We sell home fitness equipment, and customers now ask for studio-style cycling classes in their own rooms.
We need an indoor stationary exercise bike with a flywheel and a touchscreen console.

1. Volume is 40,000 a year. It is a middle-priced product: cost matters, but it must not feel flimsy.
2. It carries riders up to 100 kg, seated or standing on one pedal, without lasting deformation or tipping.
3. With the screen facing the rider it takes up no more than 1,650 x 650 mm at any setting. It weighs no more than 60 kg with its accessories.
4. One person can roll it away. It stands steady on an uneven floor.
5. Without tools, the saddle adjusts by at least 200 mm in height and 70 mm fore and aft, the handlebar by at least 100 mm and 50 mm.
6. Resistance is set from the screen: 50 W or less up to at least 500 W at 90 pedal turns a minute. A level must not drift as parts wear.
7. A hand-operated stop begins to act within 10 mm of movement and below 60 N.
8. The screen is at least 12 inches, with speakers. It turns at least 90 degrees to either side for floor exercise, tilts through at least 30 degrees, and shows pedalling rate.
9. It runs on our stock adapter: 12 V, 3 A, 5.5 x 2.1 mm plug.
10. It takes standard 9/16-20 pedals. It carries a 73 mm bottle and two hand weights of 1.5 to 2.5 kg each.
11. Use is in dry rooms, to ISO 20957 for home equipment. A 12 mm finger must not reach the drive's nips.
12. We have tube and sheet metalwork, welding, machining, coating, plastics moulding and electronics assembly. Outside suppliers cover castings, forgings, cold heading, heat treatment, springs, rubber, foam, bare circuit boards and catalogue parts.

# The design

**What a 100 kg rider does to the bike**

100 kg is 981 N. I size for 1,120 N, on the saddle or on one pedal, and take 400 N down on the handlebar. The saddle case is worst with the post at its top hole and the slide fully back. The sit bones are then 130 mm behind the rear feet and 264 mm behind the mouth of the seat tube. That puts 1,120 x 0.264 = 296 N m into the post.

The same position tries to tip the bike: 1,120 x 0.13 = 146 N m. A bike of about 51.7 kg resists if its centre of mass lies over 0.29 m ahead of the rear feet. The flywheel sits 0.77 m ahead, so I expect nearly 0.5 m. Sideways, a pedal's middle is 156 mm from the centre plane and the feet are at 240 and 262 mm, so standing on one pedal can't tip it.

**A frame round one sloping tube**

A flat oval tube, 82.6 x 41.3 mm, rises at 43 degrees from the rear foot past the crank to the head tube. The seat tube stands on it. Without more support, the seat tube's foot would take 1,120 x 0.384 = 430 N m, about 81 N/mm² at a weld that is loaded at every stroke. A horizontal brace about 140 mm above the foot turns that moment into a push and a pull, but at the brace's weld the seat tube still takes 1,120 x 0.332 = 372 N m, about 70 N/mm².

Two bent fork legs carry the flywheel and stand on the front stabilizer. Frame tubes are S235 with 1.9 mm walls. The two stabilizers bolt on, so they can be packed separately.

**Making a small wheel feel heavy**

A wheel at pedal speed would need 25 times the inertia of one that turns five times faster. I therefore gear up in one stage, from a 200 mm pulley to a 40 mm hub. The hub can hardly shrink: only 3 mm of steel remains between its grooves and its 30 mm bearing.

A chain would do the work, but it needs oil and is noisier in a living room. A six-rib belt is quiet. At 500 W and 90 turns a minute the crank torque is 53 N m, or 530 N at the pulley. With 700 N preset in each span, the slack one still holds 435 N. At 140 N m nothing would be left in it, so a heavy rider who stamps on a pedal from rest, with up to 190 N m, can make the belt slip and the pedal give way. A wider belt must hold this, its spans pulling at most five to one: 190 / 0.1 x 3 / 4 = 1,425 N in each at rest. That overloads the hub's bearings and axle, so both must grow with the hub, and the pulley in step. An idler on the belt's back, drawn down by a jack screw, sets this.

The spindle is 42CrMo4. At the crank's inner edge its square is 16.1 mm across, and 97 N m of bending with 190 N m of torque gives about 400 N/mm², against about 650 at yield. Mild steel would bend.

**Drag that does not wear**

The rim runs at 10.4 m/s, so 500 W is a 48 N drag. A friction pad would turn all of that into heat at its rubbing face, and the level would drift as it wore. Magnets touch nothing. Four of them swing on a carrier over a 3 mm aluminium band on the cast-iron wheel. A worm gear motor pulls the carrier away by cable; a spring returns it to a stop nut that keeps a 2 mm gap. The worm holds a level without current.

**Stopping a wheel that drives the feet**

There is no freewheel: wheel and pedals stop together, and one wearing part is saved. Magnetic drag fades as the wheel slows, so it can't be the stop. A palm knob pushes a felt pad onto the rim instead. Its travel is 4.6 mm, and the return spring then pushes back with 2.2 N/mm x 16.6 mm = 37 N.

**Posts that neither rattle nor lock falsely**

A plain sprung pin leaves the post loose in its sleeve. The 0.7 mm of play over 95 mm of guide would be about 3 mm at the saddle, 440 mm up. So the pin carries the height, and a threaded barrel round it presses the post tight.

The handle grips only the outer 6 mm of the barrel's hexagon. If the pin stands on the post's wall, 10 mm out, the handle is off the hexagon and can't tighten.

The posts are S355. Across a pin hole the section modulus is about 3,000 mm³, so 296 N m gives 99 N/mm², and up to 297 at the hole's edge, against 355 at yield. The handlebar's post, of the same section, takes 400 x 0.298 = 119 N m. For reach, a ratchet lever clamps a carriage on a slotted rail, and the slot's ends are the stops. Soft caps pressed into the rails' ends would pull off at about 5 N and bare steel edges, so hard ones snap into holes in the rails' sides.

Sweaty hands can slip on the handlebar's coated tube, so thin non-slip tape is wound on its horns and centre loop. Rubber sleeves can't get past the welds of the loop.

**A screen that turns away, on one cord**

The console swivels on the neck and tilts on a barrel, each held by friction washers. A 5 mm pin stops the swivel before the wire twists too far. One eight-core cord, coiled inside the handlebar post, follows height and reach. Its plugs are 8.5 mm across, so they pass through the frame's holes. Where it crosses the post's head plate it could chafe to a short circuit, and the rail leaves a grommet no room. A tough sleeve is shrunk onto the cord there; at 6.5 mm it follows the plugs.

**What 40,000 a year asks of the shapes**

- Tubes are stock sections, sawn, coped, drilled and jig-welded; plates and channels are stamped in one thickness each.
- The crank shell is bored after welding, in one pass for both bearings.
- Cranks are forged; lock pins and barrels are cold headed, and the barrels' threads are rolled.
- Flywheel and hand weights are sand cast. Only the wheel's bore, rim and small holes are machined.
- Covers, console shells, pulley and sleeves are injection moulded, with draft and even walls.
- Bearings, belt, pedals, gear motor, display, speakers, levers, grip tape and screws are bought.

**Order of assembly**

Weld and coat the frame; fit stabilizers, wires, brake, carrier and motor. Fit the right crank bearing and the inner belt cover, then the spindle with its pulley, then the left bearing. Close the guard round the idler, bring the flywheel in from the front, lay on the belt and tension it. Covers, cranks, pedals and bottle holder follow, then posts, seat carriage with the hand weights, saddle, handlebar, its tape and console.

**Check against the brief**

1. Volume: processes suit it. Cost: not costed, and to be priced before release.
2. Rider: missed if read strictly. At the top hole with the saddle rearmost, I expect the seat tube's mouth to bed in once by about 0.1 mm and the barrel to mark the post's hole. The mouth needs a welded collar and the barrel a curved shoe, both sized to leave no dent; a closed window in the sleeve must keep the shoe from turning or dropping. A stamping rider: missed, as the belt slips before 140 N m is reached. The sizes of belt, hub, pulley, bearings and axle have to be worked out for 1,425 N in each span. The model below has neither this drive nor the collar, shoe and window, and all of them hold up its release. With 3 mm walls the saddle shell would bear a lasting 1,200 N, 1.2 times the rider where I would like 1.5 x 981 = 1,472 N. Its walls and ribs are therefore a third thicker: a 40 mm strip with its rib has a section modulus of 228 mm³ against 177, so the shell should bear 1,200 x 228 / 177 = 1,546 N. That is only 5% over, by scaling, so its creep must be worked out and tested. Fatigue of the brace's weld, post holes and spindle is still to be calculated. Tipping: to be tested.
3. Size: met, 1,475 x 584 mm at the longest setting, within 1,650 x 650. Mass: estimated at 51.7 kg of 60, to be weighed.
4. Rolling and levelling: two front wheels and two screw feet at the rear; to be tested.
5. Height: met, 238 mm and 119 mm for 200 and 100. Handlebar reach: met, 65 mm for 50. Saddle reach: met, 75 mm. A slot for 55 mm would miss the 70, and another 15 mm rearward would add 17 N m to the joint that already beds in, so the slot runs 20 mm further forward instead. The lever points rearward, as it would otherwise hit the post.
6. Resistance: estimated at 20 to 700 W, to be tested. Drift: not shown, as the motor's potentiometer can't see cable stretch or pivot wear; their effect has to be worked out.
7. Stop: travel met, 4.6 mm of 10; force 37 N of 60 by calculation, to be tested.
8. Screen: met, 14 inches for 12, with two speakers, 134 degrees each way for 90, 35 degrees of tilt for 30. Two magnets on the pulley give the pedalling rate.
9. Power: met, 24 W of the adapter's 36, by a 5.5 x 2.1 mm socket.
10. Pedals: met, the cranks are tapped 9/16-20. Bottle: to be tested, as the holder's cross loop lifts a straight 73 mm bottle by about 13 mm and the brake cover limits its length. The loop must sit lower, and the longest bottle be worked out. Weights: met, 288 cm³ of iron each, 2.1 kg, within 1.5 to 2.5.
11. Safety: the crank passes the guard by 11.5 mm and the vents are 2.4 mm wide; the standard and the finger probe are to be tested.
12. Shop: met but for sewing the saddle cover, for which a supplier has to be found.

Weak spots, accepted or still open:

- Changing the belt or the brake felt means taking the flywheel out.
- The wheel is not balanced. This stays open: the first castings' unbalance must be measured and a correction added.
- The belt's take-up rests on an assumed stiffness and length tolerance, and the pulley's 2.4 mm gap to its cover on assumed creep and warp. First samples must confirm both.

design.py (build123d, millimetres) builds the pieces and their assembly, and ends with product, the parts list, where each made piece names the folder of its shop programs. Its other words: bodies: what moves as one, the first standing still; joins: how the copies of a body hold; joints: a tree, each at 0 in the pose drawn; stops: copies that meet at the end of a range; loops: pins that close a linkage; couples: gears, screws, belts and cables; springs: their two ends; cables: drawn only; order: each copy with the way it comes from, and how far; show: about six seconds of the product at work; along: threaded on before the wire is fixed; seat: steadied by a rider; in_place: wound, tied or threaded where it sits; carries: the load of its use; yearly: how many are made in a year; spec: the ratings, loads, sizes and flows of such a product. Part 1 of 4:

FILE: design.py
"""Indoor exercise bike: belt-driven flywheel, motor-set magnetic resistance, stop brake, touchscreen console."""
from functools import cache
from math import acos, asin, atan2, cos, degrees, hypot, radians, sin, tan

from build123d import *


# ---------------------------------------------------------------- modelling features
ADD, CUT, KEEP = Mode.ADD, Mode.SUBTRACT, Mode.INTERSECT
RIGHT, LEFT, FRONT, BACK, DOWN = Rot(90, 0, 0), Rot(-90, 0, 0), Rot(0, 90, 0), Rot(0, -90, 0), Rot(180, 0, 0)  # where z points
SIDES = (-1, 1)


def aim(angle, x, z):
    """A place in the bike's middle plane whose z axis rises at this angle from the front."""
    return Pos(x, 0, z) * Rot(0, 90 - angle, 0)


def spot(place, x=0, y=0, z=0):
    return (place * Pos(x, y, z)).position


def bent(corners, closed=False):
    """Straights and arcs through corners (x, y, z) or (x, y, z, radius)."""
    points, runs = [Vector(*c[:3]) for c in corners], []
    for k, (c, p) in enumerate(zip(corners, points)):
        if len(c) < 4 or not c[3]:
            runs.append((p, None, p))
            continue
        u, v = (points[k - 1] - p).normalized(), (points[(k + 1) % len(points)] - p).normalized()
        reach = c[3] / tan(radians(u.get_angle(v) / 2))
        runs.append((p + u * reach, Edge.make_tangent_arc(p + u * reach, -u, p + v * reach), p + v * reach))
    edges = []
    for (_, arc, end), following in zip(runs, runs[1:] + runs[:1] * closed):
        edges += [arc] * bool(arc) + ([Edge.make_line(end, following[0])] if (following[0] - end).length > 1e-4 else [])
    return Wire(edges)


def outline(corners):
    """A flat face through corners (x, y) or (x, y, radius)."""
    face = Face(bent([(c[0], c[1], 0, *c[2:]) for c in corners], closed=True))
    return face if face.normal_at().Z > 0 else -face


def rectangle(w, h, r=0):
    return [(x * w / 2, y * h / 2, r) for x, y in ((-1, -1), (1, -1), (1, 1), (-1, 1))]


def oblong(w, h, r=None):
    """A rounded rectangle; without r, a flat oval."""
    with BuildSketch() as s:
        if r is None:
            SlotOverall(max(w, h), min(w, h), 90 * (h > w)) if w != h else Circle(w / 2)
        else:
            RectangleRounded(w, h, r) if r else Rectangle(w, h)
    return s.face()


def band(wheels, inset=0):
    """A taut loop, clockwise round wheels (x, y, radius); a negative radius presses on its back."""
    wheels, edges = [(Vector(x, y), r - inset) for x, y, r in wheels], []
    pairs = list(zip(wheels, wheels[1:] + wheels[:1]))
    normals = [Vector(1, 0).rotate(Axis.Z, degrees(atan2((b - a).Y, (b - a).X) + acos((r - s) / (b - a).length))) for (a, r), (b, s) in pairs]
    for ((a, r), (b, s)), n, m in zip(pairs, normals, normals[1:] + normals[:1]):
        edges += [Edge.make_line(a + n * r, b + n * s), Edge.make_tangent_arc(b + n * s, Vector(n.Y, -n.X), b + m * s)]
    return Wire(edges)


def grown(face, by):
    return Face(face.outer_wire().offset_2d(by))


def slab(face, z0, z1, draft=0, mode=ADD, at=Pos()):
    """Extrudes a flat face from z0 to z1, narrowing by the draft."""
    with BuildPart() as p:
        extrude(face, abs(z1 - z0), taper=draft)
    add(at * Pos(0, 0, z0) * (p.part if p.part.center().Z * (z1 - z0) > 0 else p.part.mirror(Plane.XY)), mode=mode)


def rod(d, z0, z1, draft=0, mode=ADD):
    """A round boss or hole, d across at z0, narrowing by the draft toward z1."""
    far = d - 2 * abs(z1 - z0) * tan(radians(draft))
    with Locations((0, 0, (z0 + z1) / 2)):
        if draft:
            Cone(*((d / 2, far / 2) if z1 > z0 else (far / 2, d / 2)), abs(z1 - z0), mode=mode)
        else:
            Cylinder(d / 2, abs(z1 - z0), mode=mode)


def turned(profile, mode=ADD):
    """Revolves corners (diameter, z) or (diameter, z, radius) about z."""
    revolve(RIGHT * outline([(c[0] / 2, *c[1:]) for c in profile]), Axis.Z, mode=mode)


def hexagon(flats):
    return outline([tuple(Vector(flats / 3 ** 0.5, 0).rotate(Axis.Z, 60 * k))[:2] for k in range(6)])


def tower(foot, mouth, bore=9.4, hole=4.5):
    """A hollow screw tower of a moulding: its floor lies at foot, and it opens through the skin at mouth."""
    way = 1 if mouth > foot else -1
    rod(bore + 3.6, foot, mouth - way, -1)
    rod(bore, foot + way * SKIN, mouth + way, -1, CUT)
    rod(hole, foot, foot + way * SKIN, 0, CUT)


def boss(d, hole, top, root, depth):
    rod(d, top, root, -0.75)
    rod(hole, top, top + (depth if root > top else -depth), 0, CUT)


def ring(d, bore, z0, z1):
    with BuildPart() as p:
        rod(d, z0, z1)
        rod(bore, z0, z1, mode=CUT)
    return p.part


def tube(place, section, start, end, holes, wall=None):
    """A sawn tube along z. start and end are the planes of its cuts; holes and fishmouths are (place, d, depth)."""
    (w, h, r), wall = section, wall or WALL
    with BuildPart() as p:
        slab(oblong(w, h, r), -1000, 1000)
        slab(oblong(w - 2 * wall, h - 2 * wall, r and r - wall), -1000, 1000, mode=CUT)
        for cut, way in ((start, 1), (end, -1)):
            plane = Plane(place.inverse() * cut)
            split(bisect_by=plane, keep=Keep.TOP if plane.z_dir.Z * way > 0 else Keep.BOTTOM)
        for at, d, depth in holes:
            with Locations(place.inverse() * at * Rot(0, 0, 40)):
                rod(d, 1, -depth, mode=CUT)
    return p.part


def bend(corners, face, bore=None, across=(0, 0, 1), mode=ADD):
    """Sweeps a wire's or tube's section along its bends."""
    path = bent(corners)
    start = Plane(Vector(*corners[0]), z_dir=Vector(*corners[1][:3]) - Vector(*corners[0]), x_dir=across if bore else None)
    sweep(start * (Face(face.outer_wire(), [bore.outer_wire()]) if bore else face), path, mode=mode)


def disc(d):
    return Face(Wire.make_circle(d / 2))


def channel(t, r, width, side, side_holes=(), web_holes=()):
    """A stamped U: web on z = 0, flanges up, each with the outline side (x, z); holes are (x, y or z, d, slot length)."""
    with BuildPart() as p:
        for inset, mode in ((0, ADD), (t, CUT)):
            half, radius = width / 2 - inset, r + t - inset
            slab(outline([(-half, 200), (-half, inset, radius), (half, inset, radius), (half, 200)]), -200, 200, mode=mode, at=Plane.YZ.location)
        slab(outline([(side[0][0], -1), *side[1:-1], (side[-1][0], -1)]), -width, width, mode=KEEP, at=RIGHT)
        for holes, at, z0, z1 in ((side_holes, RIGHT, -width, width), (web_holes, Pos(), 0, t)):
            for x, y, d, *slot in holes:
                slab(Pos(x, y) * (oblong(slot[0], d) if slot else disc(d)), z0, z1, mode=CUT, at=at)
    return p.part


def strip(t, width, ahead, behind=(), plan=None, holes=()):
    """A stamped strip on z = 0 that runs both ways from y = 0, in steps: a length, or a bend (angle upward, inside radius)."""
    with BuildPart() as p:
        for steps, way in ((ahead, 1), (behind, -1)):
            at, heading, edges = Vector(0, 0, t / 2), Vector(0, way, 0), []
            for step in steps:
                if isinstance(step, tuple):
                    axis = Vector(way if step[0] > 0 else -way, 0, 0)
                    hinge = Axis(at + axis.cross(heading) * (step[1] + t / 2), axis)
                    arm = at - hinge.position
                    edges.append(Edge.make_three_point_arc(*(hinge.position + arm.rotate(Axis((0, 0, 0), axis), abs(step[0]) * k / 2) for k in range(3))))
                else:
                    edges.append(Edge.make_line(at, at + heading * step))
                at, heading = edges[-1] @ 1, edges[-1] % 1
            sweep(Plane((0, 0, t / 2), (1, 0, 0), (0, way, 0)) * oblong(width, t, 0), Wire(edges))
        if plan:
            slab(outline(plan), -100, 100, mode=KEEP)
        for at, d in holes:
            with Locations(at):
                rod(d, -t - 1, t + 1, mode=CUT)
    return p.part


def plate(t, corners, holes):
    with BuildPart() as p:
        slab(outline(corners), 0, t)
        for x, y, d, *slot in holes:
            slab(Pos(x, y) * (oblong(d, slot[0]) if slot else disc(d)), 0, t, mode=CUT)
    return p.part


def shank(bore, depth):
    """Pressed into a bore below z = 0: a short land that grips, then draft."""
    slab(grown(bore, 0.04), 0, -LAND)
    slab(grown(bore, 0.04), -LAND, -depth, 1)


def ribbed(bore, depth):
    """A soft shank with two barbed rings, which take up the bore's scatter."""
    shank(bore, depth)
    for z in (-1, -depth / 2 - 0.8):
        slab(grown(bore, 0.5), z, z - 0.6)
        slab(grown(bore, 0.5), z - 0.6, z - 2.4, 18)


def plug(bore, head, height, depth, edge, hole=0, grip=ribbed):
    """A moulded tube plug: head above z = 0, hollow shank pressed into the tube's bore."""
    with BuildPart() as p:
        slab(head, 0, height, 1)
        fillet(p.faces().sort_by(Axis.Z)[-1].edges(), edge)
        grip(bore, depth)
        slab(grown(bore, -1.8), -depth, height - SKIN, 1, CUT)
        if hole:
            rod(hole, 0, height, mode=CUT)
    return p.part


# ---------------------------------------------------------------- stock
INCH = 25.4
WALL, GAUGE, THICK, HEAVY = 1.9, 2.28, 3.04, 4.76  # tube wall, and the sheet gauges
SKIN, LAND = 2.5, 2.8  # wall of the mouldings, and the length of their press seats
# Tubes (w, h, corner radius; flat oval without one) are the nearest inch stock
BIG, MAST, LEG = (3.25 * INCH, 1.625 * INCH, None), (2.75 * INCH, 1.625 * INCH, None), (2.75 * INCH, 1.5 * INCH, None)
POST, NECK, BASE = (2.375 * INCH, 1.25 * INCH, None), (INCH, 2 * INCH, None), (INCH, 2 * INCH, 4)
ROUND = BIG[1] / 2  # half the frame's thickness, and the radius of its edges
BIG_FLAT, MAST_FLAT = BIG[0] / 2 - ROUND, MAST[0] / 2 - ROUND
LIP = 8  # a fishmouth ends this far short of the mating tube's arc centre
PILOT = 3.3  # for the 4.2 tapping screws

# ---------------------------------------------------------------- frame
WIDTH, WHEELBASE, FOOT_Z = 584, 940, 42
DECK = FOOT_Z + ROUND + THICK  # top of the saddle plates
CRANK_X, CRANK_Z, FLY_X, FLY_Z = 331, 307, 772, 320
RISE, LEAN, KNOB_ANGLE = 43, 108, 120
MAIN, SEAT, HEAD = aim(RISE, CRANK_X, CRANK_Z), aim(LEAN, 134, 661), aim(LEAN, 697, 799)
DRIVE, FLY = Pos(CRANK_X, 0, CRANK_Z) * RIGHT, Pos(FLY_X, 0, FLY_Z) * RIGHT
KNOB, KNOB_X = aim(KNOB_ANGLE, FLY_X, FLY_Z), 64  # the brake shaft passes KNOB_X ahead of the axle
BRACE_Z, SHELF_Z = 427, 578
SEAT_LOCK, BAR_LOCK, PEG = -42, -55, -14  # below the mouths of seat and head tube
FLY_BELOW, _, FLY_ALONG = spot(MAIN.inverse(), FLY_X, 0, FLY_Z)
BRACKET = MAIN * Pos(BIG[0] / 2, 0, FLY_ALONG) * FRONT  # under the main tube: x rearward, z toward the axle
DROP = FLY_BELOW - BIG[0] / 2
SHELL_D, SHELL_END, SOCKET_D, SOCKET_AT = 2.125 * INCH, 32, 22, -358
BOTTLE_AT, BOTTLE_PITCH = 225, 64  # standard bottle cage screws
INNER_SCREWS, REED_AT, LEFT_SCREWS, WIRE_AT, SPRING_X = (-50, 55, 145), -80, (-66, 66), 479, 75
GUIDE_D, GUIDE_FROM, GUIDE_TO = 0.75 * INCH, 264, 368  # brake guide
CAP_H, STAB_SCREW, FOOT_Y, FRONT_FOOT_Y, RIVNUT_D, WIRE_HOLE = 8, 95, 262, 240, 11, 12
STAB_END = WIDTH / 2 - CAP_H


def ridge(s, over=0):
    """On the main tube's upper edge, s from the crank: x up the tube, z outward."""
    return MAIN * Pos(-BIG[0] / 2 - over, 0, s) * BACK


def stabilizer(x, foot_y, foot_hole):
    holes = [(Pos(x, s * STAB_SCREW, FOOT_Z + ROUND), RIVNUT_D, 6) for s in SIDES] + [(Pos(x, s * foot_y, FOOT_Z - ROUND) * DOWN, foot_hole, 6) for s in SIDES]
    return dict(place=Pos(x, 0, FOOT_Z) * RIGHT, section=BIG, start=Pos(0, STAB_END, 0) * RIGHT, end=Pos(0, -STAB_END, 0) * RIGHT, holes=holes)


def mast_holes(mast, lock):
    return [(mast * Pos(MAST[0] / 2, 0, lock) * FRONT, 17, 8), (mast * Pos(0, -ROUND, PEG) * RIGHT, 5.5, MAST[1] + 3)]


ON_MAIN = MAIN * Pos(-BIG_FLAT - LIP, 0, 0) * BACK
WIRE_EXIT = MAIN * Pos(BIG[0] / 2, 0, WIRE_AT) * FRONT
CABLE_WINDOW = MAIN * Pos(8, ROUND, FLY_ALONG - SPRING_X + 8) * LEFT  # the resistance cable's ferrule is seated through it
CORD_EXIT = HEAD * Pos(MAST[0] / 2, 0, -232) * FRONT  # below the post's lowest place
BASE_X, BASE_MOUTH = BIG_FLAT + LIP + 2, 47.5
TUBES = {
    "Rear stabilizer": stabilizer(0, FOOT_Y, RIVNUT_D),
    "Front stabilizer": stabilizer(WHEELBASE, FRONT_FOOT_Y, PILOT),
    "Base tube": dict(place=aim(0, 0, DECK - BASE[0] / 2), section=BASE, start=aim(0, BASE_X, 0), end=aim(0, WHEELBASE - BASE_X, 0),
                      holes=[(Pos(x, -BASE[1] / 2, FOOT_Z) * RIGHT, BASE_MOUTH, 56) for x in (BIG_FLAT, WHEELBASE - BIG_FLAT)]),
    "Main tube": dict(place=MAIN, section=BIG, start=Pos(0, 0, DECK), end=HEAD * Pos(-MAST_FLAT - LIP, 0, 0) * BACK, holes=[
        (HEAD * Pos(-MAST_FLAT, 0, -65), 2 * ROUND, 130), (DRIVE * Pos(0, 0, ROUND), SHELL_D, 45), (ridge(SOCKET_AT), SOCKET_D, 10),
        (KNOB * Pos(KNOB_X, 0, GUIDE_TO), GUIDE_D, 108), (BRACKET * Pos(SPRING_X, 0, 0), 8, 6), (WIRE_EXIT, WIRE_HOLE, 8), (CABLE_WINDOW, 22, 6),
        (MAIN * Pos(0, -ROUND, REED_AT) * RIGHT, 8, 6), *[(ridge(BOTTLE_AT + s), 7, 6) for s in (0, BOTTLE_PITCH)],
        *[(MAIN * Pos(0, -ROUND, s) * RIGHT, PILOT, 5) for s in INNER_SCREWS], *[(MAIN * Pos(0, ROUND, s) * LEFT, PILOT, 5) for s in LEFT_SCREWS]]),
    "Seat tube": dict(place=SEAT, section=MAST, start=ON_MAIN, end=SEAT, holes=[(MAIN * Pos(-BIG_FLAT, 0, -5), 2 * ROUND, 125), *mast_holes(SEAT, SEAT_LOCK)]),
    "Brace": dict(place=aim(0, 0, BRACE_Z), section=MAST, start=SEAT * Pos(MAST_FLAT + LIP, 0, 0) * FRONT, end=ON_MAIN,
                  holes=[(SEAT * Pos(MAST_FLAT, 0, -200), 2 * ROUND, 100), (MAIN * Pos(-BIG_FLAT, 0, 215), 2 * ROUND, 150)]),
    "Head tube": dict(place=HEAD, section=MAST, start=Pos(0, 0, SHELF_Z), end=HEAD, holes=[*mast_holes(HEAD, BAR_LOCK), (CORD_EXIT, WIRE_HOLE, 6)]),
    "Brake guide": dict(place=KNOB * Pos(KNOB_X, 0, 0), section=(GUIDE_D, GUIDE_D, None), start=KNOB * Pos(0, 0, GUIDE_FROM), end=KNOB * Pos(0, 0, GUIDE_TO), holes=[]),
}


def make_rear_stabilizer(): return tube(**TUBES["Rear stabilizer"])
def make_base_tube(): return tube(**TUBES["Base tube"])
def make_main_tube(): return tube(**TUBES["Main tube"])
def make_seat_tube(): return tube(**TUBES["Seat tube"])
def make_brace(): return tube(**TUBES["Brace"])
def make_head_tube(): return tube(**TUBES["Head tube"])
def make_brake_guide(): return tube(**TUBES["Brake guide"])


SADDLE_W = 224
SADDLE_HOLES = [(Pos(s * STAB_SCREW, 0, 0), 9) for s in SIDES]
REAR_PLATE = dict(t=THICK, width=SADDLE_W, ahead=[BIG_FLAT, (90, ROUND), 6], behind=[15], holes=SADDLE_HOLES,
                  plan=[(-SADDLE_W / 2, 60), (-SADDLE_W / 2, -15, 6), (SADDLE_W / 2, -15, 6), (SADDLE_W / 2, 60)])
FRONT_PLATE = dict(t=THICK, width=SADDLE_W, ahead=[BIG_FLAT, (45, ROUND), 3.5], behind=[BIG_FLAT, (90, ROUND), 6], holes=SADDLE_HOLES)
ON_DECK = Plane((0, 0, DECK), (0, 1, 0), (0, 0, -1)).location


def make_rear_plate(): return strip(**REAR_PLATE)
def make_front_plate(): return strip(**FRONT_PLATE)


LEG_Y, LEG_FOOT, LEG_KNEE, LEG_ANGLE, LEG_REACH, LEG_R, LEG_TRIM = 63, -795, -202, 33, 122, 4.5 * INCH, 8


def leg_path(side):
    return [(0, side * LEG_Y, LEG_FOOT), (0, side * LEG_Y, LEG_KNEE, LEG_R),
            (0, side * (LEG_Y - LEG_REACH * sin(radians(LEG_ANGLE))), LEG_KNEE + LEG_REACH * cos(radians(LEG_ANGLE)))]


def fork_leg(side):
    """Bent in toward the head tube, which its top wraps in front; its foot sits on the front saddle plate."""
    with BuildPart() as p:
        bend(leg_path(side), oblong(*LEG), oblong(LEG[0] - 2 * WALL, LEG[1] - 2 * WALL), (1, 0, 0))
        slab(outline([(-60, ROUND), (MAST[0] / 2, ROUND, ROUND), (MAST[0] / 2, -ROUND, ROUND), (-60, -ROUND)]), LEG_KNEE, 0, mode=CUT)
        slab(oblong(100, 2 * LEG_TRIM, 0), LEG_KNEE, 0, mode=CUT)
        slab(Pos(0, -side * 20) * oblong(100, 40, 0), LEG_KNEE, 0, mode=CUT)
        slab(oblong(BIG[0] + 2 * THICK, BIG[1] + 2 * THICK), -100, 100, mode=CUT, at=HEAD.inverse() * TUBES["Front stabilizer"]["place"])
    return p.part


def make_right_leg(): return fork_leg(-1)
def make_left_leg(): return fork_leg(1)


BEARING_D, BEARING_W, SPINDLE_D, SHELL_GROOVE = 47, 12, 25, (49.5, 1.85)  # bearings 6005, against circlips DIN 472
TIGHT = 0.01  # interference of a bearing seat
SHELL_SEAT = SHELL_END - BEARING_W


def make_crank_shell():  # one bore takes both bearings
    with BuildPart() as p:
        add(ring(SHELL_D, BEARING_D - TIGHT, -SHELL_END, SHELL_END))
        for s in SIDES:
            rod(SHELL_GROOVE[0], s * SHELL_SEAT, s * (SHELL_SEAT - SHELL_GROOVE[1]), mode=CUT)
    return p.part


BOSS_D, BOSS_FROM, BOSS_TO, LOCK_M, LOCK_PITCH = 1.25 * INCH, 28, 52, 16, 1.5  # measured from the mast's axis


def make_lock_boss():
    with BuildPart() as p:
        rod(BOSS_D, BOSS_FROM, BOSS_TO)
        rod(LOCK_M, BOSS_FROM, BOSS_TO, mode=CUT)
        with Locations(Pos(0, 0, MAST_FLAT) * FRONT):
            rod(2 * ROUND, -20, 20, mode=CUT)
    return p.part


AXLE_Y, IDLER, AXLE_SCREW, HUB_SCREWS = 53, (-44, 20), (-1, 38), [(-4, -24), (-4, 24)]  # about the axle


def leg_edge(y):
    """Where the axle plates meet the back of a fork leg, y above the axle."""
    r = LEG[1] / 2
    back = LEG[0] / 2 - r + (r * r - (LEG_Y - AXLE_Y - HEAVY) ** 2) ** 0.5
    return HEAD.position.X - FLY_X + (FLY_Z + y - HEAD.position.Z) / tan(radians(LEAN)) - back / sin(radians(LEAN)), y


IDLER_TRAVEL, JACK_M, JACK_L, JACK_Z, LUG_Y, LUG = (0, 36), 5, 60, 48, -17, (20, 0.625 * INCH, 0.25 * INCH)  # the jack screw and its lug
RIGHT_AXLE_PLATE = dict(t=HEAVY, corners=[(-62, LUG_Y, 4), (IDLER[0] + 16, LUG_Y, 8), (-18, -22, 8), (*leg_edge(-22), 3), (*leg_edge(56), 3), (-62, 62, 8)],
                        holes=[(0, 0, 10.5), (IDLER[0], sum(IDLER_TRAVEL) / 2, 10.5, IDLER_TRAVEL[1] - IDLER_TRAVEL[0] + 10.5)])
LEFT_AXLE_PLATE = dict(t=HEAVY, corners=[(-32, -37, 10), (*leg_edge(-37), 3), (*leg_edge(37), 3), (-32, 37, 10)], holes=[(0, 0, 10.5)])


def make_right_axle_plate(): return plate(**{**RIGHT_AXLE_PLATE, "holes": RIGHT_AXLE_PLATE["holes"] + [(*AXLE_SCREW, 4)]})
def make_left_axle_plate(): return plate(**{**LEFT_AXLE_PLATE, "holes": LEFT_AXLE_PLATE["holes"] + [(*at, 4) for at in HUB_SCREWS]})
JACK, LUG_OFFSET = FLY * Pos(IDLER[0], LUG_Y - LUG[2], JACK_Z) * LEFT, -3.2


def make_idler_lug():
    """Welded under the slot. The jack screw bears on it and draws the idler down, to about 700 N in each span of the belt."""
    return plate(LUG[2], [(x, y + LUG_OFFSET) for x, y, _ in rectangle(*LUG[:2])], [(0, 0, JACK_M + 0.5)])


# The motor plate floors the head tube, carries the resistance motor and holds the motor cover
MOTOR_X, NOSE_X, NOSE_SCREWS, MOTOR_LUGS, DRUM_D = 838, 916, (11.5, 21), (19, 16), 22
SHELF = Plane((MOTOR_X, 0, SHELF_Z), (0, 1, 0), (0, 0, -1)).location
SHELF_FRONT, SHELF_BACK, SHELF_W, SHELF_TIP = NOSE_X - SKIN - MOTOR_X, 108, 52, 21
DRUM_X, WINDING_R, ROPE_D = 3, DRUM_D / 2 - 1.25, 1  # a fine 7x19 rope bears the drum's bend
SHELF_HOLES = [(-18, DRUM_X - WINDING_R, 4), *[(s * MOTOR_LUGS[1], t * MOTOR_LUGS[0], PILOT) for s in SIDES for t in SIDES]]
SHELF_SIDE = [(SHELF_W / 2, -SHELF_BACK, 8), (SHELF_W / 2, 26, 8), (SHELF_TIP / 2, 58, 8)]
MOTOR_PLATE = dict(t=WALL, width=SHELF_W, ahead=[SHELF_FRONT - 2 * WALL, (90, WALL), 23], behind=[SHELF_BACK],
                   plan=[*SHELF_SIDE, (SHELF_TIP / 2, 90), (-SHELF_TIP / 2, 90), *[(-x, y, r) for x, y, r in SHELF_SIDE[::-1]]],
                   holes=[(Pos(x, y, 0), d) for x, y, d in SHELF_HOLES] + [(Pos(0, SHELF_FRONT, z) * LEFT, PILOT) for z in NOSE_SCREWS])


def make_motor_plate(): return strip(**MOTOR_PLATE)

# ---------------------------------------------------------------- stabilizer fittings
WHEEL_D, WHEEL_W, WHEEL_Y, FORK_X, FORK_W, FORK_R, WHEEL_EYE = 72, 22, 175, 10, 30, 8.5, (-9, 48)
FORKS = [Plane((WHEELBASE + FORK_X, s * WHEEL_Y, FOOT_Z + ROUND), (0, 0, 1), (1, 0, 0)).location for s in SIDES]
WHEELS = [Pos(spot(f, WHEEL_EYE[0], 0, WHEEL_EYE[1])) * RIGHT for f in FORKS]
WHEEL_FORK = dict(t=THICK, r=FORK_R, width=FORK_W, side_holes=[(*WHEEL_EYE, 8.5)], side=[(-43, 0), (-43, 32, 12), (-18, 60, 11), (3, 60, 11), (10, 20, 20), (10, 0)])
FORK_NOTCH = (48, FORK_W, FORK_R + THICK)
FORK_NOTCHES = [(FORK_X + FORK_NOTCH[0] / 2, 0, s * WHEEL_Y) for s in SIDES]


def make_wheel_fork(): return channel(**WHEEL_FORK)

def make_front_stabilizer():
    # Notched in front for the wheel forks, which are welded into it
    with BuildPart() as p:
        add(tube(**TUBES["Front stabilizer"]))
        for at in FORK_NOTCHES:
            slab(oblong(*FORK_NOTCH), -BIG[1], BIG[1], mode=CUT, at=Pos(at) * RIGHT)
    return p.part


WHEEL_SLEEVE = (0.5 * INCH, 0.5 * INCH - 2 * 2.11, FORK_W - 2 * THICK)  # outside, bore, length


def make_wheel_sleeve(): return ring(*WHEEL_SLEEVE[:2], 0, WHEEL_SLEEVE[2])


def make_wheel():
    with BuildPart() as p:
        half = [(WHEEL_SLEEVE[0] + 0.4, 0), (WHEEL_SLEEVE[0] + 0.7, WHEEL_W / 2), (19, WHEEL_W / 2), (20, 1.75, 1), (WHEEL_D - 7.5, 1.75, 1), (WHEEL_D - 6.5, WHEEL_W / 2 - 1), (WHEEL_D - 0.6, WHEEL_W / 2 - 1, 2), (WHEEL_D, 0)]
        turned(half + [(c[0], -c[1], *c[2:]) for c in half[-2:0:-1]])
    return p.part


def bore_of(section, wall=WALL):
    return oblong(section[0] - 2 * wall, section[1] - 2 * wall)


def make_end_cap(): return plug(bore_of(BIG), oblong(*BIG), CAP_H, 12, 3)


FOOT_H = FOOT_Z - ROUND


def make_front_foot():
    with BuildPart() as p:
        turned([(4.5, FOOT_H), (26, FOOT_H), (19, 0, 1.5), (10, 0), (9.4, FOOT_H - 8), (4.5, FOOT_H - 8)])
    return p.part


def make_levelling_foot():
    with BuildPart() as p:
        turned([(0, 0), (46, 0, 1.5), (46, 7, 2), (18, 13), (8, 13), (8, 38), (0, 38)])
        slab(hexagon(13), 13, 17)
    return p.part


# ---------------------------------------------------------------- drive
CRANK_ANGLE, CRANK_L, PEDAL_PITCH, PEDAL_M = 148, 170, -48, 9 / 16 * INCH  # pedal thread 9/16-20
CRANKS = [DRIVE * Rot(0, 0, CRANK_ANGLE), DRIVE * Rot(0, 0, CRANK_ANGLE + 180) * DOWN]
PULLEY_D, HUB_D, BELT_Z, RIBS, RIB_PITCH, GROOVE = 200, 40, 34.5, 6, 2.34, (1.9, 0.5, 2)  # section J: mouth, root, depth
WEB_Z, FLANGE_Z, FLANGE_T, FLANGE_D, PCD, SENSOR_R, SPOKE_H = 43.5, 47, 7.6, 96, 70, -REED_AT, 8
CRANK_MID, EYE_H = 91, 8  # the arm passes the guard by over 10 mm, as ISO 20957 asks
SQUARE, TAPER, SQUARE_FROM, SPINDLE_END, CRANK_OUT = 14.5, 2, CRANK_MID - 22, CRANK_MID + 11, CRANK_MID + 12  # square taper: small end at the nut, degrees a side
RIB_ZS = [BELT_Z + (k - (RIBS - 1) / 2) * RIB_PITCH for k in range(RIBS)]
BOLTS = [Rot(0, 0, 57 + 90 * k) * Pos(PCD / 2, 0, 0) for k in range(4)]
SENSED = [Rot(0, 0, 180 * k) * Pos(SENSOR_R, 0, 0) for k in range(2)]


def grooves(d):
    mouth, root, depth = GROOVE
    return [c for z in RIB_ZS for c in ((d, z - mouth / 2), (d - 2 * depth, z - root / 2), (d - 2 * depth, z + root / 2), (d, z + mouth / 2))]


RING_GROOVE, RELIEF, SPINDLE_M, SPINDLE_PITCH, COLLAR_D, RUN_OUT, RUN_OUT_R = (23.9, 1.3), (8, 3), 10, 1.25, 30, 59.5, 0.25 * INCH
SHOULDER, RING_AT = CRANK_MID - RELIEF[1], SHELL_END + RING_GROOVE[1]  # the squares end short of the nuts, which wedge the cranks on
# Each end is measured outward from the middle; the collar centres the pulley
SPINDLE_TIP = [(SPINDLE_M - 2, SPINDLE_END), (SPINDLE_M, SPINDLE_END - 1), (SPINDLE_M, SHOULDER), (20, SHOULDER), (22, SQUARE_FROM - 2), (SPINDLE_D, RUN_OUT)]
DRIVE_END = [*SPINDLE_TIP, (SPINDLE_D, FLANGE_Z), (COLLAR_D, FLANGE_Z)]
FREE_END = [*SPINDLE_TIP, (SPINDLE_D, RING_AT), (SPINDLE_D + TIGHT, SHELL_END), (SPINDLE_D + TIGHT, -SHELL_END), (COLLAR_D, -SHELL_END)]


def taper_flank(z):
    """From the spindle's axis to a flat of its square, which the crank is drawn onto 0.05 tight."""
    return (SQUARE + 0.05) / 2 + (CRANK_MID - z) * tan(radians(TAPER))


def make_spindle():
    flat = outline([(taper_flank(SPINDLE_END), SPINDLE_END), (taper_flank(RUN_OUT), RUN_OUT, RUN_OUT_R), (20, RUN_OUT), (20, SPINDLE_END)])
    with BuildPart() as p:
        turned([(0, SPINDLE_END), *DRIVE_END, *[(d, -z) for d, z in FREE_END[::-1]], (0, -SPINDLE_END)])
        add(ring(COLLAR_D, RING_GROOVE[0], -RING_AT, -SHELL_END), mode=CUT)
        for end in (Pos(), DOWN):
            add(end * ring(COLLAR_D, RELIEF[0], SHOULDER, CRANK_MID), mode=CUT)
            for k in range(4):
                slab(flat, -15, 15, mode=CUT, at=end * Rot(0, 0, 90 * k) * RIGHT)
    return p.part


def make_flange():
    with BuildPart() as p:
        rod(FLANGE_D, 0, FLANGE_T)
        rod(SPINDLE_D + 0.2, 0, FLANGE_T, mode=CUT)
        with Locations(Pos(0, 0, FLANGE_T)), Locations(*BOLTS):
            CounterSinkHole(4.5, 9, counter_sink_angle=90)
    return p.part


PULLEY_FROM, BACKING = 25.5, (94, 46)
SPOKES, HOOP = 12, (96, 2.1, 12)  # the ribs run from the rim into a hoop (bore, wall, height) round the backing ring
PULLEY_GATE, GATE_RECESS = Pos(22, 0, FLANGE_Z), (9, 0.6)  # keeps the scar of the sprue off the flange


def make_backing_ring():  # spreads the nuts' force over the nylon web
    with BuildPart() as p:
        add(ring(*BACKING, 0, THICK))
        with Locations(*BOLTS):
            rod(9, 0, THICK, mode=CUT)
    return p.part


def make_pulley():
    with BuildPart() as p:
        inner, pilot = PULLEY_D - 8, COLLAR_D + 0.1
        turned([(pilot, FLANGE_Z), (pilot, WEB_Z), (inner - 0.4, WEB_Z, 1), (inner, PULLEY_FROM), (PULLEY_D, PULLEY_FROM), *grooves(PULLEY_D), (PULLEY_D, FLANGE_Z)])
        bore, outside, top = HOOP[0], HOOP[0] + 2 * HOOP[1], WEB_Z - HOOP[2]
        turned([(bore, WEB_Z), (bore + 0.3, top), (outside - 0.3, top), (outside, WEB_Z)])
        for k in range(SPOKES):
            slab(Pos(73, 0) * oblong(48, 3, 0), WEB_Z, WEB_Z - SPOKE_H, 1, at=Rot(0, 0, (k + 0.5) * 360 / SPOKES))
        for k in range(6):  # panels, closed against fingers
            slab(outline([(51, -12, 5), (69, -20, 5), (69, 20, 5), (51, 12, 5)]), FLANGE_Z, FLANGE_Z - 1, 30, CUT, Rot(0, 0, 60 * k))
        with Locations(*BOLTS):
            rod(8.3, WEB_Z, FLANGE_Z, mode=CUT)
        with Locations(*SENSED):
            boss(17, 12, WEB_Z - SPOKE_H, WEB_Z, SPOKE_H)
        with Locations(PULLEY_GATE):
            rod(GATE_RECESS[0], 0, -GATE_RECESS[1], mode=CUT)
    return p.part


CRANK_HUB, CRANK_EYE, PULLER_M, PULLER_FROM = 39, 29, 22, 2  # M22 x 1 for a standard crank puller


def crank_forging():
    with BuildPart() as p:
        for way in SIDES:
            slab(Face(band([(0, 0, 16), (CRANK_L, 0, 11.5)])), 0, way * 6.5, 7)
        fillet(p.faces().sort_by(Axis.Z)[0].edges() + p.faces().sort_by(Axis.Z)[-1].edges(), 3)
        for x, d, low, high in ((0, CRANK_HUB, SQUARE_FROM - CRANK_MID, CRANK_OUT - CRANK_MID), (CRANK_L, CRANK_EYE, -EYE_H, EYE_H)):
            lean = 2 * tan(radians(6))
            revolve(Pos(x, 0, 0) * RIGHT * outline([(0, low), ((d + low * lean) / 2, low, 2), (d / 2, 0), ((d - high * lean) / 2, high, 2), (0, high)]), Axis((x, 0, 0), (0, 0, 1)))
            fillet(p.edges(Select.NEW), 2)
    return p.part


def make_crank():
    """Right and left crank differ in the hand of their pedal thread."""
    with BuildPart() as p:
        add(crank_forging())
        slab(oblong(*[SQUARE + 2 * 30 * tan(radians(TAPER))] * 2, 0), -30, 0, TAPER, CUT)
        rod(PULLER_M - 1, 0, PULLER_FROM, mode=CUT)
        rod(PULLER_M, PULLER_FROM, 20, mode=CUT)
        with Locations((CRANK_L, 0, 0)):
            rod(PEDAL_M, -10, 10, mode=CUT)
    return p.part


def make_crank_cap(): return plug(disc(PULLER_M), disc(PULLER_M + 4), 2, 8, 1)


PEDAL_W, PEDAL_MID = 90, 57  # from the crank's face


def make_pedal_spindle():
    with BuildPart() as p:
        turned([(0, -13), (PEDAL_M, -13), (PEDAL_M, 0), (19, 0), (19, PEDAL_MID - PEDAL_W / 2 - 0.2), (11, PEDAL_MID - PEDAL_W / 2 - 0.2), (11, 100), (0, 100)])
        for s in SIDES:
            slab(Pos(0, s * 12.5) * oblong(20, 10, 0), 3, 9, mode=CUT)
    return p.part


def make_pedal():
    """Platform with toe cage and strap above and cleat latch below; x toward the toe, z along the spindle."""
    with BuildPart() as p:
        slab(oblong(96, PEDAL_W, 16), -12, 12, at=LEFT)
        for x in SIDES:
            slab(Pos(x * 25, 0) * oblong(28, 66, 6), -12, 12, mode=CUT, at=LEFT)
        slab(oblong(62, 30, 5), -12, -19, 10, at=LEFT)
        cage = [(46, 2), (106, 2, 10), (96, 32, 26), (28, 62), (-2, 62)]
        slab(outline(cage + [(-2, 59), (27, 59), (93.6, 29.8, 23), (101.8, 5, 7), (46, 5)]), -26, 26)
        slab(outline([(30, 0), (125, -16), (125, 16)]), 20, 70, mode=CUT, at=LEFT)
        slab(outline([(60, -12, 6), (125, -16), (125, 16), (60, 12, 6)]), 0, 20, mode=CUT, at=LEFT)
        for inset, mode in ((0, ADD), (2.5, CUT)):
            half = PEDAL_W / 2 + 2 - inset
            slab(outline([(-half, 2 + 4 * inset, 4), (half, 2 + 4 * inset, 4), (half, 62 - inset, 30 - inset), (-half, 62 - inset, 30 - inset)]), -14, 2, mode=mode, at=FRONT)
        slab(Pos(0, 64) * oblong(24, 8, 2), -16, 4, at=FRONT)
        rod(11.1, -PEDAL_W, PEDAL_W, mode=CUT)
    return p.part


FLY_D, FLY_W, FLY_BOSS, HUB_SEAT, HUB_COLLAR, HUB_LEFT, HUB_RIGHT = 440, 28, 12, 38, 44, -14, 43
SMALL_D, SMALL_W, AXLE_D, AXLE_END, SPACER_D, IDLER_D = 30, 9, 10, 70, 0.625 * INCH, 32  # bearings 6200-2RS
FLY_HOLE, FLY_HOLES = 8, [Rot(0, 0, 120 * k) * Pos(48, 0) for k in range(3)]  # hold the casting while it is bored
HUB_BORE, HUB_STEP, AXLE_PLAY, HUB_BEARINGS = 25, 24, 0.04, (HUB_RIGHT - SMALL_W, HUB_LEFT)
HUB_GRIP = HUB_LEFT + SMALL_W + 2  # the knurled press seat starts beyond the bearing, so as not to pinch it
HUB_PRESS = [(HUB_SEAT - 0.2, HUB_LEFT), (HUB_SEAT - 0.2, HUB_GRIP - 1), (HUB_SEAT + 0.07, HUB_GRIP), (HUB_SEAT + 0.07, FLY_BOSS), (HUB_COLLAR, FLY_BOSS)]
BAND_T, BAND_M, BAND_SINK, BAND_TAP = THICK, 3, 7, 8.5
RIM_D, RIM_LEAD = FLY_D - 2 * BAND_T - 0.2, 1.5  # a bond line under the band, and a chamfer that leads it on
BAND_SCREWS = [Rot(0, 0, 45 + 90 * k) * Pos(FLY_D / 2, 0, 0) * FRONT for k in range(4)]


def flywheel_profile(bore, rim):
    half = [(bore, FLY_BOSS), (66, FLY_BOSS, 2), (72, 3.5, 4), (FLY_D - 58, 3.5, 5), (FLY_D - 50, FLY_W / 2, 2), (RIM_D - 2 * RIM_LEAD, FLY_W / 2)]
    return half + rim + [(c[0], -c[1], *c[2:]) for c in half[::-1]]


def make_eddy_band():
    """A closed, butt-welded ring, put on warm, bonded and screwed. Its eddy currents take about 20 to 700 W at 90 crank turns a minute."""
    with BuildPart() as p:
        add(ring(FLY_D, FLY_D - 2 * BAND_T, -FLY_W / 2, FLY_W / 2))
        with Locations(*BAND_SCREWS):
            CounterSinkHole((BAND_M + 0.4) / 2, BAND_SINK / 2, BAND_T + 1, 90)
    return p.part


def make_flywheel():
    with BuildPart() as p:
        turned(flywheel_profile(HUB_SEAT, [(RIM_D, s * (RIM_LEAD - FLY_W / 2)) for s in SIDES]))
        with Locations(*FLY_HOLES):
            rod(FLY_HOLE, -FLY_BOSS, FLY_BOSS, mode=CUT)
        with Locations(*BAND_SCREWS):
            rod(BAND_M, 0, -BAND_T - BAND_TAP, mode=CUT)
            rod(BAND_M - 0.5, 0, -BAND_T - BAND_TAP - 1.5, mode=CUT)
    return p.part


def make_hub():
    with BuildPart() as p:
        turned([(HUB_BORE, HUB_LEFT), *HUB_PRESS, (HUB_COLLAR, HUB_STEP), (HUB_D, HUB_STEP), *grooves(HUB_D), (HUB_D, HUB_RIGHT), (HUB_BORE, HUB_RIGHT)])
        for z in HUB_BEARINGS:
            rod(SMALL_D - TIGHT, z, z + SMALL_W, mode=CUT)
    return p.part


def make_axle():
    with BuildPart() as p:
        rod(AXLE_D - AXLE_PLAY, -AXLE_END, AXLE_END)
        chamfer(p.edges().filter_by(GeomType.CIRCLE), 1)
    return p.part


LONG_SPACER, SHORT_SPACER, SPACER_BORE = AXLE_Y + HUB_LEFT, AXLE_Y - HUB_RIGHT, SPACER_D - 2 * 2.77


def make_long_spacer(): return ring(SPACER_D, SPACER_BORE, 0, LONG_SPACER)
def make_short_spacer(): return ring(SPACER_D, SPACER_BORE, 0, SHORT_SPACER)


IDLER_Z, CLIP, CLIP_GROOVE = HUB_RIGHT - 2 * SMALL_W, (8, 1), 1.05  # E-clips DIN 6799
IDLER_FOOT = IDLER_Z - CLIP_GROOVE - 2


def make_idler_axle():  # the jack screw runs through its collar
    with BuildPart() as p:
        rod(AXLE_D - AXLE_PLAY, IDLER_FOOT, HUB_RIGHT)
        rod(SPACER_D, HUB_RIGHT, AXLE_Y)
        rod(AXLE_D, AXLE_Y, AXLE_END)
        add(ring(12, CLIP[0], IDLER_Z - CLIP_GROOVE, IDLER_Z), mode=CUT)
        with Locations(Pos(0, 0, JACK_Z) * RIGHT):
            rod(JACK_M, -SPACER_D, SPACER_D, mode=CUT)
    return p.part


def make_belt():
    back, (mouth, root, depth) = 1.6, GROOVE
    dx, dy = FLY_X - CRANK_X, FLY_Z - CRANK_Z
    path = band([(dx, dy, HUB_D / 2), (0, 0, PULLEY_D / 2), (dx + IDLER[0], dy + IDLER[1], -IDLER_D / 2 - back)])
    tip = mouth - (mouth - root) * 1.6 / depth
    ribs = [c for z in RIB_ZS for c in ((z - mouth / 2, 0), (z - tip / 2, -1.6), (z + tip / 2, -1.6), (z + mouth / 2, 0))]
    edges = [BELT_Z + s * RIBS * RIB_PITCH / 2 for s in SIDES]
    with BuildPart() as p:
        first = path.edges()[0]
        sweep(Plane(first @ 0, (0, 0, 1), -(first % 0)) * outline([(edges[0], back), (edges[0], 0), *ribs, (edges[1], 0), (edges[1], back)]), path)
    return p.part


# ---------------------------------------------------------------- resistance and stop brake
MAGNET_GAP, MAGNET_T, MAGNET_ARC, MAGNET_FIRST, MAGNETS, PIVOT_D = 2, 5, 4, 1.5, 4, 6.3
CARRIER_R, CARRIER_W, CARRIER_AHEAD, CARRIER_BEHIND, CARRIER_END, KINK_R, CARRIER_SWING = FLY_D / 2 + MAGNET_GAP + MAGNET_T, 33, 14, 16, 102, 4, 6
EYE_R = CARRIER_R + THICK + PIVOT_D / 2
CARRIER_PIVOT = (-EYE_R * sin(radians(CARRIER_AHEAD)), DROP - EYE_R * cos(radians(CARRIER_AHEAD)))
TAIL_X = (CARRIER_R + THICK + KINK_R) * sin(radians(CARRIER_BEHIND))
TAIL_Z = DROP - (CARRIER_R + THICK + KINK_R) * cos(radians(CARRIER_BEHIND)) + THICK + KINK_R
TAIL = BRACKET * Plane((SPRING_X, 0, TAIL_Z), (0, -1, 0), (0, 0, -1)).location
STOP_X, SEAT_D, SEAT_T = 94, 6, 1.5  # a locknut on a stud stops the carrier and sets the smallest gap; it clamps nothing
CARRIER_HOLES = [(0, 0, SEAT_D), (0, SPRING_X - STOP_X, 6.5)]
CABLE_PULL = (SPRING_X - CARRIER_PIVOT[0]) * sin(radians(CARRIER_SWING))
CARRIER = dict(t=THICK, width=CARRIER_W, behind=[CARRIER_END - SPRING_X], holes=[(Pos(x, y), d) for x, y, d in CARRIER_HOLES],
               ahead=[SPRING_X - TAIL_X, (CARRIER_BEHIND, KINK_R), (-CARRIER_AHEAD - CARRIER_BEHIND, CARRIER_R), (270, PIVOT_D / 2)])
MAGNET_SPRING = dict(wire=1.0, outer=13, active_coils=5, free_length=34, fitted_length=TAIL_Z - THICK - GAUGE - 2 * SEAT_T)
ARM_SLOPE, ARM_SWING, ARM_L, ARM_EYE, PAD, PIN_D = degrees(asin(2 * KNOB_X / FLY_D)), 6, 48, 11, (30, 24, 6), 4
ARM_PIVOT = KNOB * Rot(0, ARM_SLOPE, 0) * Pos(-ARM_L, 0, FLY_D / 2 + PAD[2] + ARM_EYE)
ARM = ARM_PIVOT * Rot(0, -ARM_SWING, 0) * Pos(ARM_L, 0, -ARM_EYE)  # the pad lies flat on the rim when the arm has swung down
ARM_X, _, ARM_Z = spot(KNOB.inverse() * ARM_PIVOT)
PIN_Z, PIN_LOW = (ARM_Z - (KNOB_X - ARM_X) * tan(radians(a)) for a in (ARM_SLOPE - ARM_SWING, ARM_SLOPE))
BRAKE = KNOB * Pos(KNOB_X, 0, 0)
BRAKE_ARM = dict(t=WALL, r=WALL, width=CARRIER_W, side=[(-ARM_L - 8, 0), (-ARM_L - 8, 19, 6), (17, 19, 6), (17, 0)], side_holes=[(-ARM_L, ARM_EYE, PIVOT_D), (-6, ARM_EYE, PIN_D + 0.25, 10)])
BRACKET_PINS = [tuple(spot(BRACKET.inverse() * ARM_PIVOT))[::2], CARRIER_PIVOT]
BRAKE_BRACKET = dict(t=GAUGE, r=GAUGE, width=CARRIER_W + 1 + 2 * GAUGE, side=[(-88, 0), (-88, 32, 6), (20, 32, 20), (56, 13, 20), (CARRIER_END, 13, 4), (CARRIER_END, 0)],
                     side_holes=[(*at, PIVOT_D) for at in BRACKET_PINS], web_holes=[(SPRING_X, 0, SEAT_D), (STOP_X, 0, 5)])
SHAFT_D, BUSH_T, SHAFT_TOP, KNOB_TOP, KNOB_RIM, KNOB_FOOT = 0.375 * INCH, 2, 478, 503, 491, 450
CLIP_ZS = (GUIDE_FROM - BUSH_T - CLIP[1], 408)
BRAKE_SPRING = dict(wire=1.4, outer=15, active_coils=7, free_length=48, fitted_length=CLIP_ZS[1] - 2 - GUIDE_TO - BUSH_T)


def make_carrier(): return strip(**CARRIER)
def make_brake_arm(): return channel(**BRAKE_ARM)
def make_brake_bracket(): return channel(**BRAKE_BRACKET)
def spring(wire, outer, fitted_length, **_): return ring(outer, outer - 2 * wire, 0, fitted_length)
def make_magnet_spring(): return spring(**MAGNET_SPRING)
def make_brake_spring(): return spring(**BRAKE_SPRING)


def make_arc_magnet():
    with BuildPart() as p:
        revolve(RIGHT * Pos(CARRIER_R - MAGNET_T / 2, 0) * oblong(MAGNET_T, 25, 0), Axis.Z, MAGNET_ARC - 0.2)
    return p.part


SEAT_SPIGOT = (MAGNET_SPRING["fitted_length"] - CABLE_PULL) / 2 - 0.2


def make_spring_seat():
    with BuildPart() as p:
        turned([(2.5, -WALL), (SEAT_D + 0.09, -WALL), (SEAT_D + 0.09, 0), (15, 0), (15, SEAT_T), (9.5, SEAT_T), (9, SEAT_T + SEAT_SPIGOT), (6, SEAT_T + SEAT_SPIGOT), (5.5, SEAT_T), (2.5, SEAT_T)])
    return p.part


BRAKE_PAD = rectangle(*PAD[:2], 2)


def make_brake_pad(): return plate(PAD[2], BRAKE_PAD, [])


def make_brake_bush():
    """The spring keeps the upper bush in the guide, and the shaft's clip the lower one."""
    with BuildPart() as p:
        rod(GUIDE_D, 0, BUSH_T)
        shank(disc(GUIDE_D - 2 * WALL), 10)
        rod(SHAFT_D + 0.35, BUSH_T, -10, -0.55, CUT)
    return p.part


SHAFT_FOOT, KNURL, PIN_HOLE, KNOB_BORE = PIN_Z - 6, 18, PIN_D - 0.03, 9.5


def make_brake_shaft():
    with BuildPart() as p:
        rod(SHAFT_D, SHAFT_FOOT, SHAFT_TOP)
        for z in CLIP_ZS:
            add(ring(12, CLIP[0], z, z + CLIP_GROOVE), mode=CUT)
        with Locations(Pos(0, 0, PIN_Z) * RIGHT):
            rod(PIN_HOLE, -6, 6, mode=CUT)
    return p.part


def make_brake_knob():
    with BuildPart() as p:
        pillow = [(29, -29, 12), (31, 0, 90), (29, 29, 12), (0, 31, 90), (-29, 29, 12), (-31, 0, 90), (-29, -29, 12), (0, -31, 90)]
        slab(outline(pillow), KNOB_RIM, KNOB_TOP, 1.5)
        fillet(p.faces().sort_by(Axis.Z)[-1].edges(), 3)
        slab(grown(outline(pillow), -SKIN), KNOB_RIM, KNOB_TOP - 3, 1.5, CUT)
        turned([(24, KNOB_FOOT), (27, KNOB_FOOT), (29, KNOB_TOP - 2), (22.6, KNOB_TOP - 2)])
        rod(SHAFT_D + 4, SHAFT_TOP - KNURL, KNOB_TOP - 2, -0.6)
        turned([(0, SHAFT_TOP - KNURL), (KNOB_BORE, SHAFT_TOP - KNURL), (KNOB_BORE, SHAFT_TOP), (0, SHAFT_TOP + 0.3 * KNOB_BORE)], CUT)
        rod(SHAFT_D - 3, SHAFT_TOP, KNOB_TOP - 3, 0.75, CUT)
    return p.part

DRUM = Pos(MOTOR_X + DRUM_X, -15.2, SHELF_Z + 17) * RIGHT

def make_motor():
    with BuildPart() as p:
        slab(oblong(28, 30, 3), 0, 32)
        for s in SIDES:
            slab(Pos(s * (MOTOR_LUGS[0] - 1), 0) * oblong(12, 42, 3), 0, 2)
        with GridLocations(2 * MOTOR_LUGS[0], 2 * MOTOR_LUGS[1], 2, 2):
            rod(4.5, 0, 2, mode=CUT)
        with Locations(Pos(-MOTOR_X, 0, -SHELF_Z) * DRUM):
            rod(6, -1, 6)
    return p.part


def make_motor_drum():
    with BuildPart() as p:
        turned([(6.1, 0), (DRUM_D, 0), (DRUM_D, 1.5), (DRUM_D - 4, 3), (DRUM_D, 4.5), (DRUM_D, 6), (6.1, 6)])
    return p.part


# ---------------------------------------------------------------- belt covers, about the crank axis
COVER, COVER_T, COVER_IN, COVER_EDGE, COVER_FACE, COVER_POD = [(0, 0, 131), (458, 67, 18), (487, -20, 18)], 3, 21, 55, 68, 88
OPENING_D, CRANK_WINDOW, WINDOW_LIP, LEDGE, LEDGE_W, INNER_END, TOWER_TOP = 220, 113, 58, 72.5, 9, 355, 53
WINDOW = [(317, -55, 10), (373, 77, 10), (456, 68, 10), (485, -22, 10)]
TOWERS, CATCH_Z, HOOK_W = [(135, -55), (135, 45), (200, -5)], LEDGE - 8, 8
COVER_SCREW = (FLY_X - CRANK_X + AXLE_SCREW[0], FLY_Z - CRANK_Z + AXLE_SCREW[1])
ON_TUBE = Rot(0, 0, RISE)


def on_ledge(side, share):
    """On the inner edge of the window's ledge, x outward."""
    a, b = (Vector(*WINDOW[k % 4][:2]) for k in (side, side + 1))
    return Pos(a + (b - a) * share) * Rot(0, 0, degrees(atan2((b - a).Y, (b - a).X)) + 90) * Pos(-LEDGE_W, 0)


HOOKS = [on_ledge(*at) for at in ((0, 0.45), (1, 0.5), (3, 0.2), (3, 0.7))]
HOOK_WINDOW = Pos(0.8, 0) * oblong(2, HOOK_W + 1, 0)


@cache
def belt_cover_body(wall):
    """The guard, with a chamfered face and a raised frame round the hub cover's recess."""
    (x0, y0, _), (x1, y1, _) = WINDOW[:2]
    with BuildPart() as crown:
        slab(Face(band(COVER, COVER_IN - COVER_EDGE + 0.8 + 1.4 * wall)), COVER_IN, COVER_FACE - wall, 45)
        ramp = [(-46 + 1.6 * wall, COVER_IN + 17), (26 + 1.6 * wall, COVER_POD + 10), (260, COVER_POD + 10), (260, COVER_IN), (-46 + 1.6 * wall, COVER_IN)]
        slab(outline(ramp), -250, 100, at=Pos(x0, y0) * Rot(0, 0, degrees(atan2(y1 - y0, x1 - x0)) - 90) * RIGHT)
    with BuildPart() as p:
        slab(Face(band(COVER, wall)), COVER_IN, COVER_POD - wall, 1.5)
        if not wall:
            chamfer(p.faces().sort_by(Axis.Z)[-1].edges(), 2)
        add(crown.part, mode=KEEP)
        slab(grown(outline(WINDOW), (COVER_POD - LEDGE) * tan(radians(25)) + 1.1 * wall), COVER_POD, LEDGE - wall, 25, CUT)
    return p.part


def leg_room():
    with BuildPart() as p:
        back, out = -LEG[0] / 2 - 1.5, -LEG_Y - LEG[1] / 2 - 1.5
        slab(outline([(back - 1.6, 0), (back, out, LEG[1] / 2), (40, out), (40, 0)]), -700, -300, at=DRIVE.inverse() * HEAD)
    return p.part


def make_outer_belt_cover():
    with BuildPart() as p:
        add(belt_cover_body(0))
        add(belt_cover_body(COVER_T), mode=CUT)
        add(leg_room(), mode=CUT)
        rod(OPENING_D, COVER_EDGE, COVER_FACE, mode=CUT)
        slab(grown(outline(WINDOW), -LEDGE_W), LEDGE - COVER_T, LEDGE, mode=CUT)
        slab(Face(band([(*COVER_SCREW, 10), (COVER_SCREW[0] + 8, COVER_SCREW[1] + 10, 11)])), LEDGE - COVER_T, LEDGE)
        with Locations(COVER_SCREW):
            tower(AXLE_Y + HEAVY, LEDGE)
        for at in HOOKS:
            slab(Pos(1, 0) * oblong(2, HOOK_W + 4, 0), LEDGE - COVER_T, CATCH_Z, 0.6, at=at)
        with Locations(*TOWERS):
            boss(8.5, PILOT, TOWER_TOP, COVER_FACE - COVER_T, 12)
    return p.part


REED = ON_TUBE * Pos(REED_AT, 0, 0)
REED_D, REED_TIP = 6, WEB_Z - SPOKE_H - 5  # it bottoms in a blind pocket, which stays 3.5 mm off the pulley
GUARD_LAP, GUARD_TOP, GUARD_BOSS, GUARD_SCREWS = 22, 42.5, 11, [(INNER_END - 11, y) for y in (66, -44)]
INNER_PLAY = 1  # the middle screw places the inner cover, and wider holes let it grow at the other two


def make_inner_belt_cover():
    with BuildPart() as p:
        slab(Face(band(COVER, COVER_T + 0.3)), ROUND, ROUND + 12, 1.5)
        slab(Face(band(COVER, COVER_T + 0.3 + SKIN)), ROUND + 12, ROUND + SKIN, 1, CUT)
        split(bisect_by=Plane(Pos(INNER_END, 0, ROUND) * Rot(0, -92, 0)))
        rod(SHELL_D + 10, ROUND, ROUND + SKIN, mode=CUT)
        with Locations(ON_TUBE * Pos(INNER_SCREWS[1], 0, 0), *GUARD_SCREWS):
            rod(4.5, ROUND, ROUND + SKIN, mode=CUT)
        with Locations(*[ON_TUBE * Pos(s, 0, 0) for s in INNER_SCREWS[::2]]):
            rod(4.5 + INNER_PLAY, ROUND, ROUND + SKIN, mode=CUT)
        with Locations(REED):
            rod(10, REED_TIP + 1.5, ROUND + 1, -0.75)
            rod(REED_D + 0.1, ROUND, REED_TIP, mode=CUT)
        with Locations(*TOWERS):
            tower(TOWER_TOP, ROUND)
    return p.part


def make_idler_cover():
    """Closes the guard round idler and hub: toward the flywheel, and in front up to the fork leg."""
    floor, lap = ROUND - SKIN, INNER_END - GUARD_LAP
    with BuildPart() as p:
        slab(Face(band(COVER, COVER_T + 0.3)), floor, GUARD_TOP, 1.5)
        slab(Face(band(COVER, COVER_T + 0.3 + SKIN)), GUARD_TOP, ROUND, 1, CUT)
        slab(outline([(-140, 0), (lap, 0), (lap, ROUND), (INNER_END + 0.5, ROUND), (INNER_END + 1.5, 50), (-140, 50)]), -140, 140, mode=CUT, at=RIGHT)
        with Locations((FLY_X - CRANK_X, FLY_Z - CRANK_Z)):
            rod(HUB_COLLAR + 6, floor, ROUND, mode=CUT)
        with Locations(*GUARD_SCREWS):
            boss(8.5, PILOT, GUARD_BOSS, floor, ROUND - GUARD_BOSS)
    return p.part
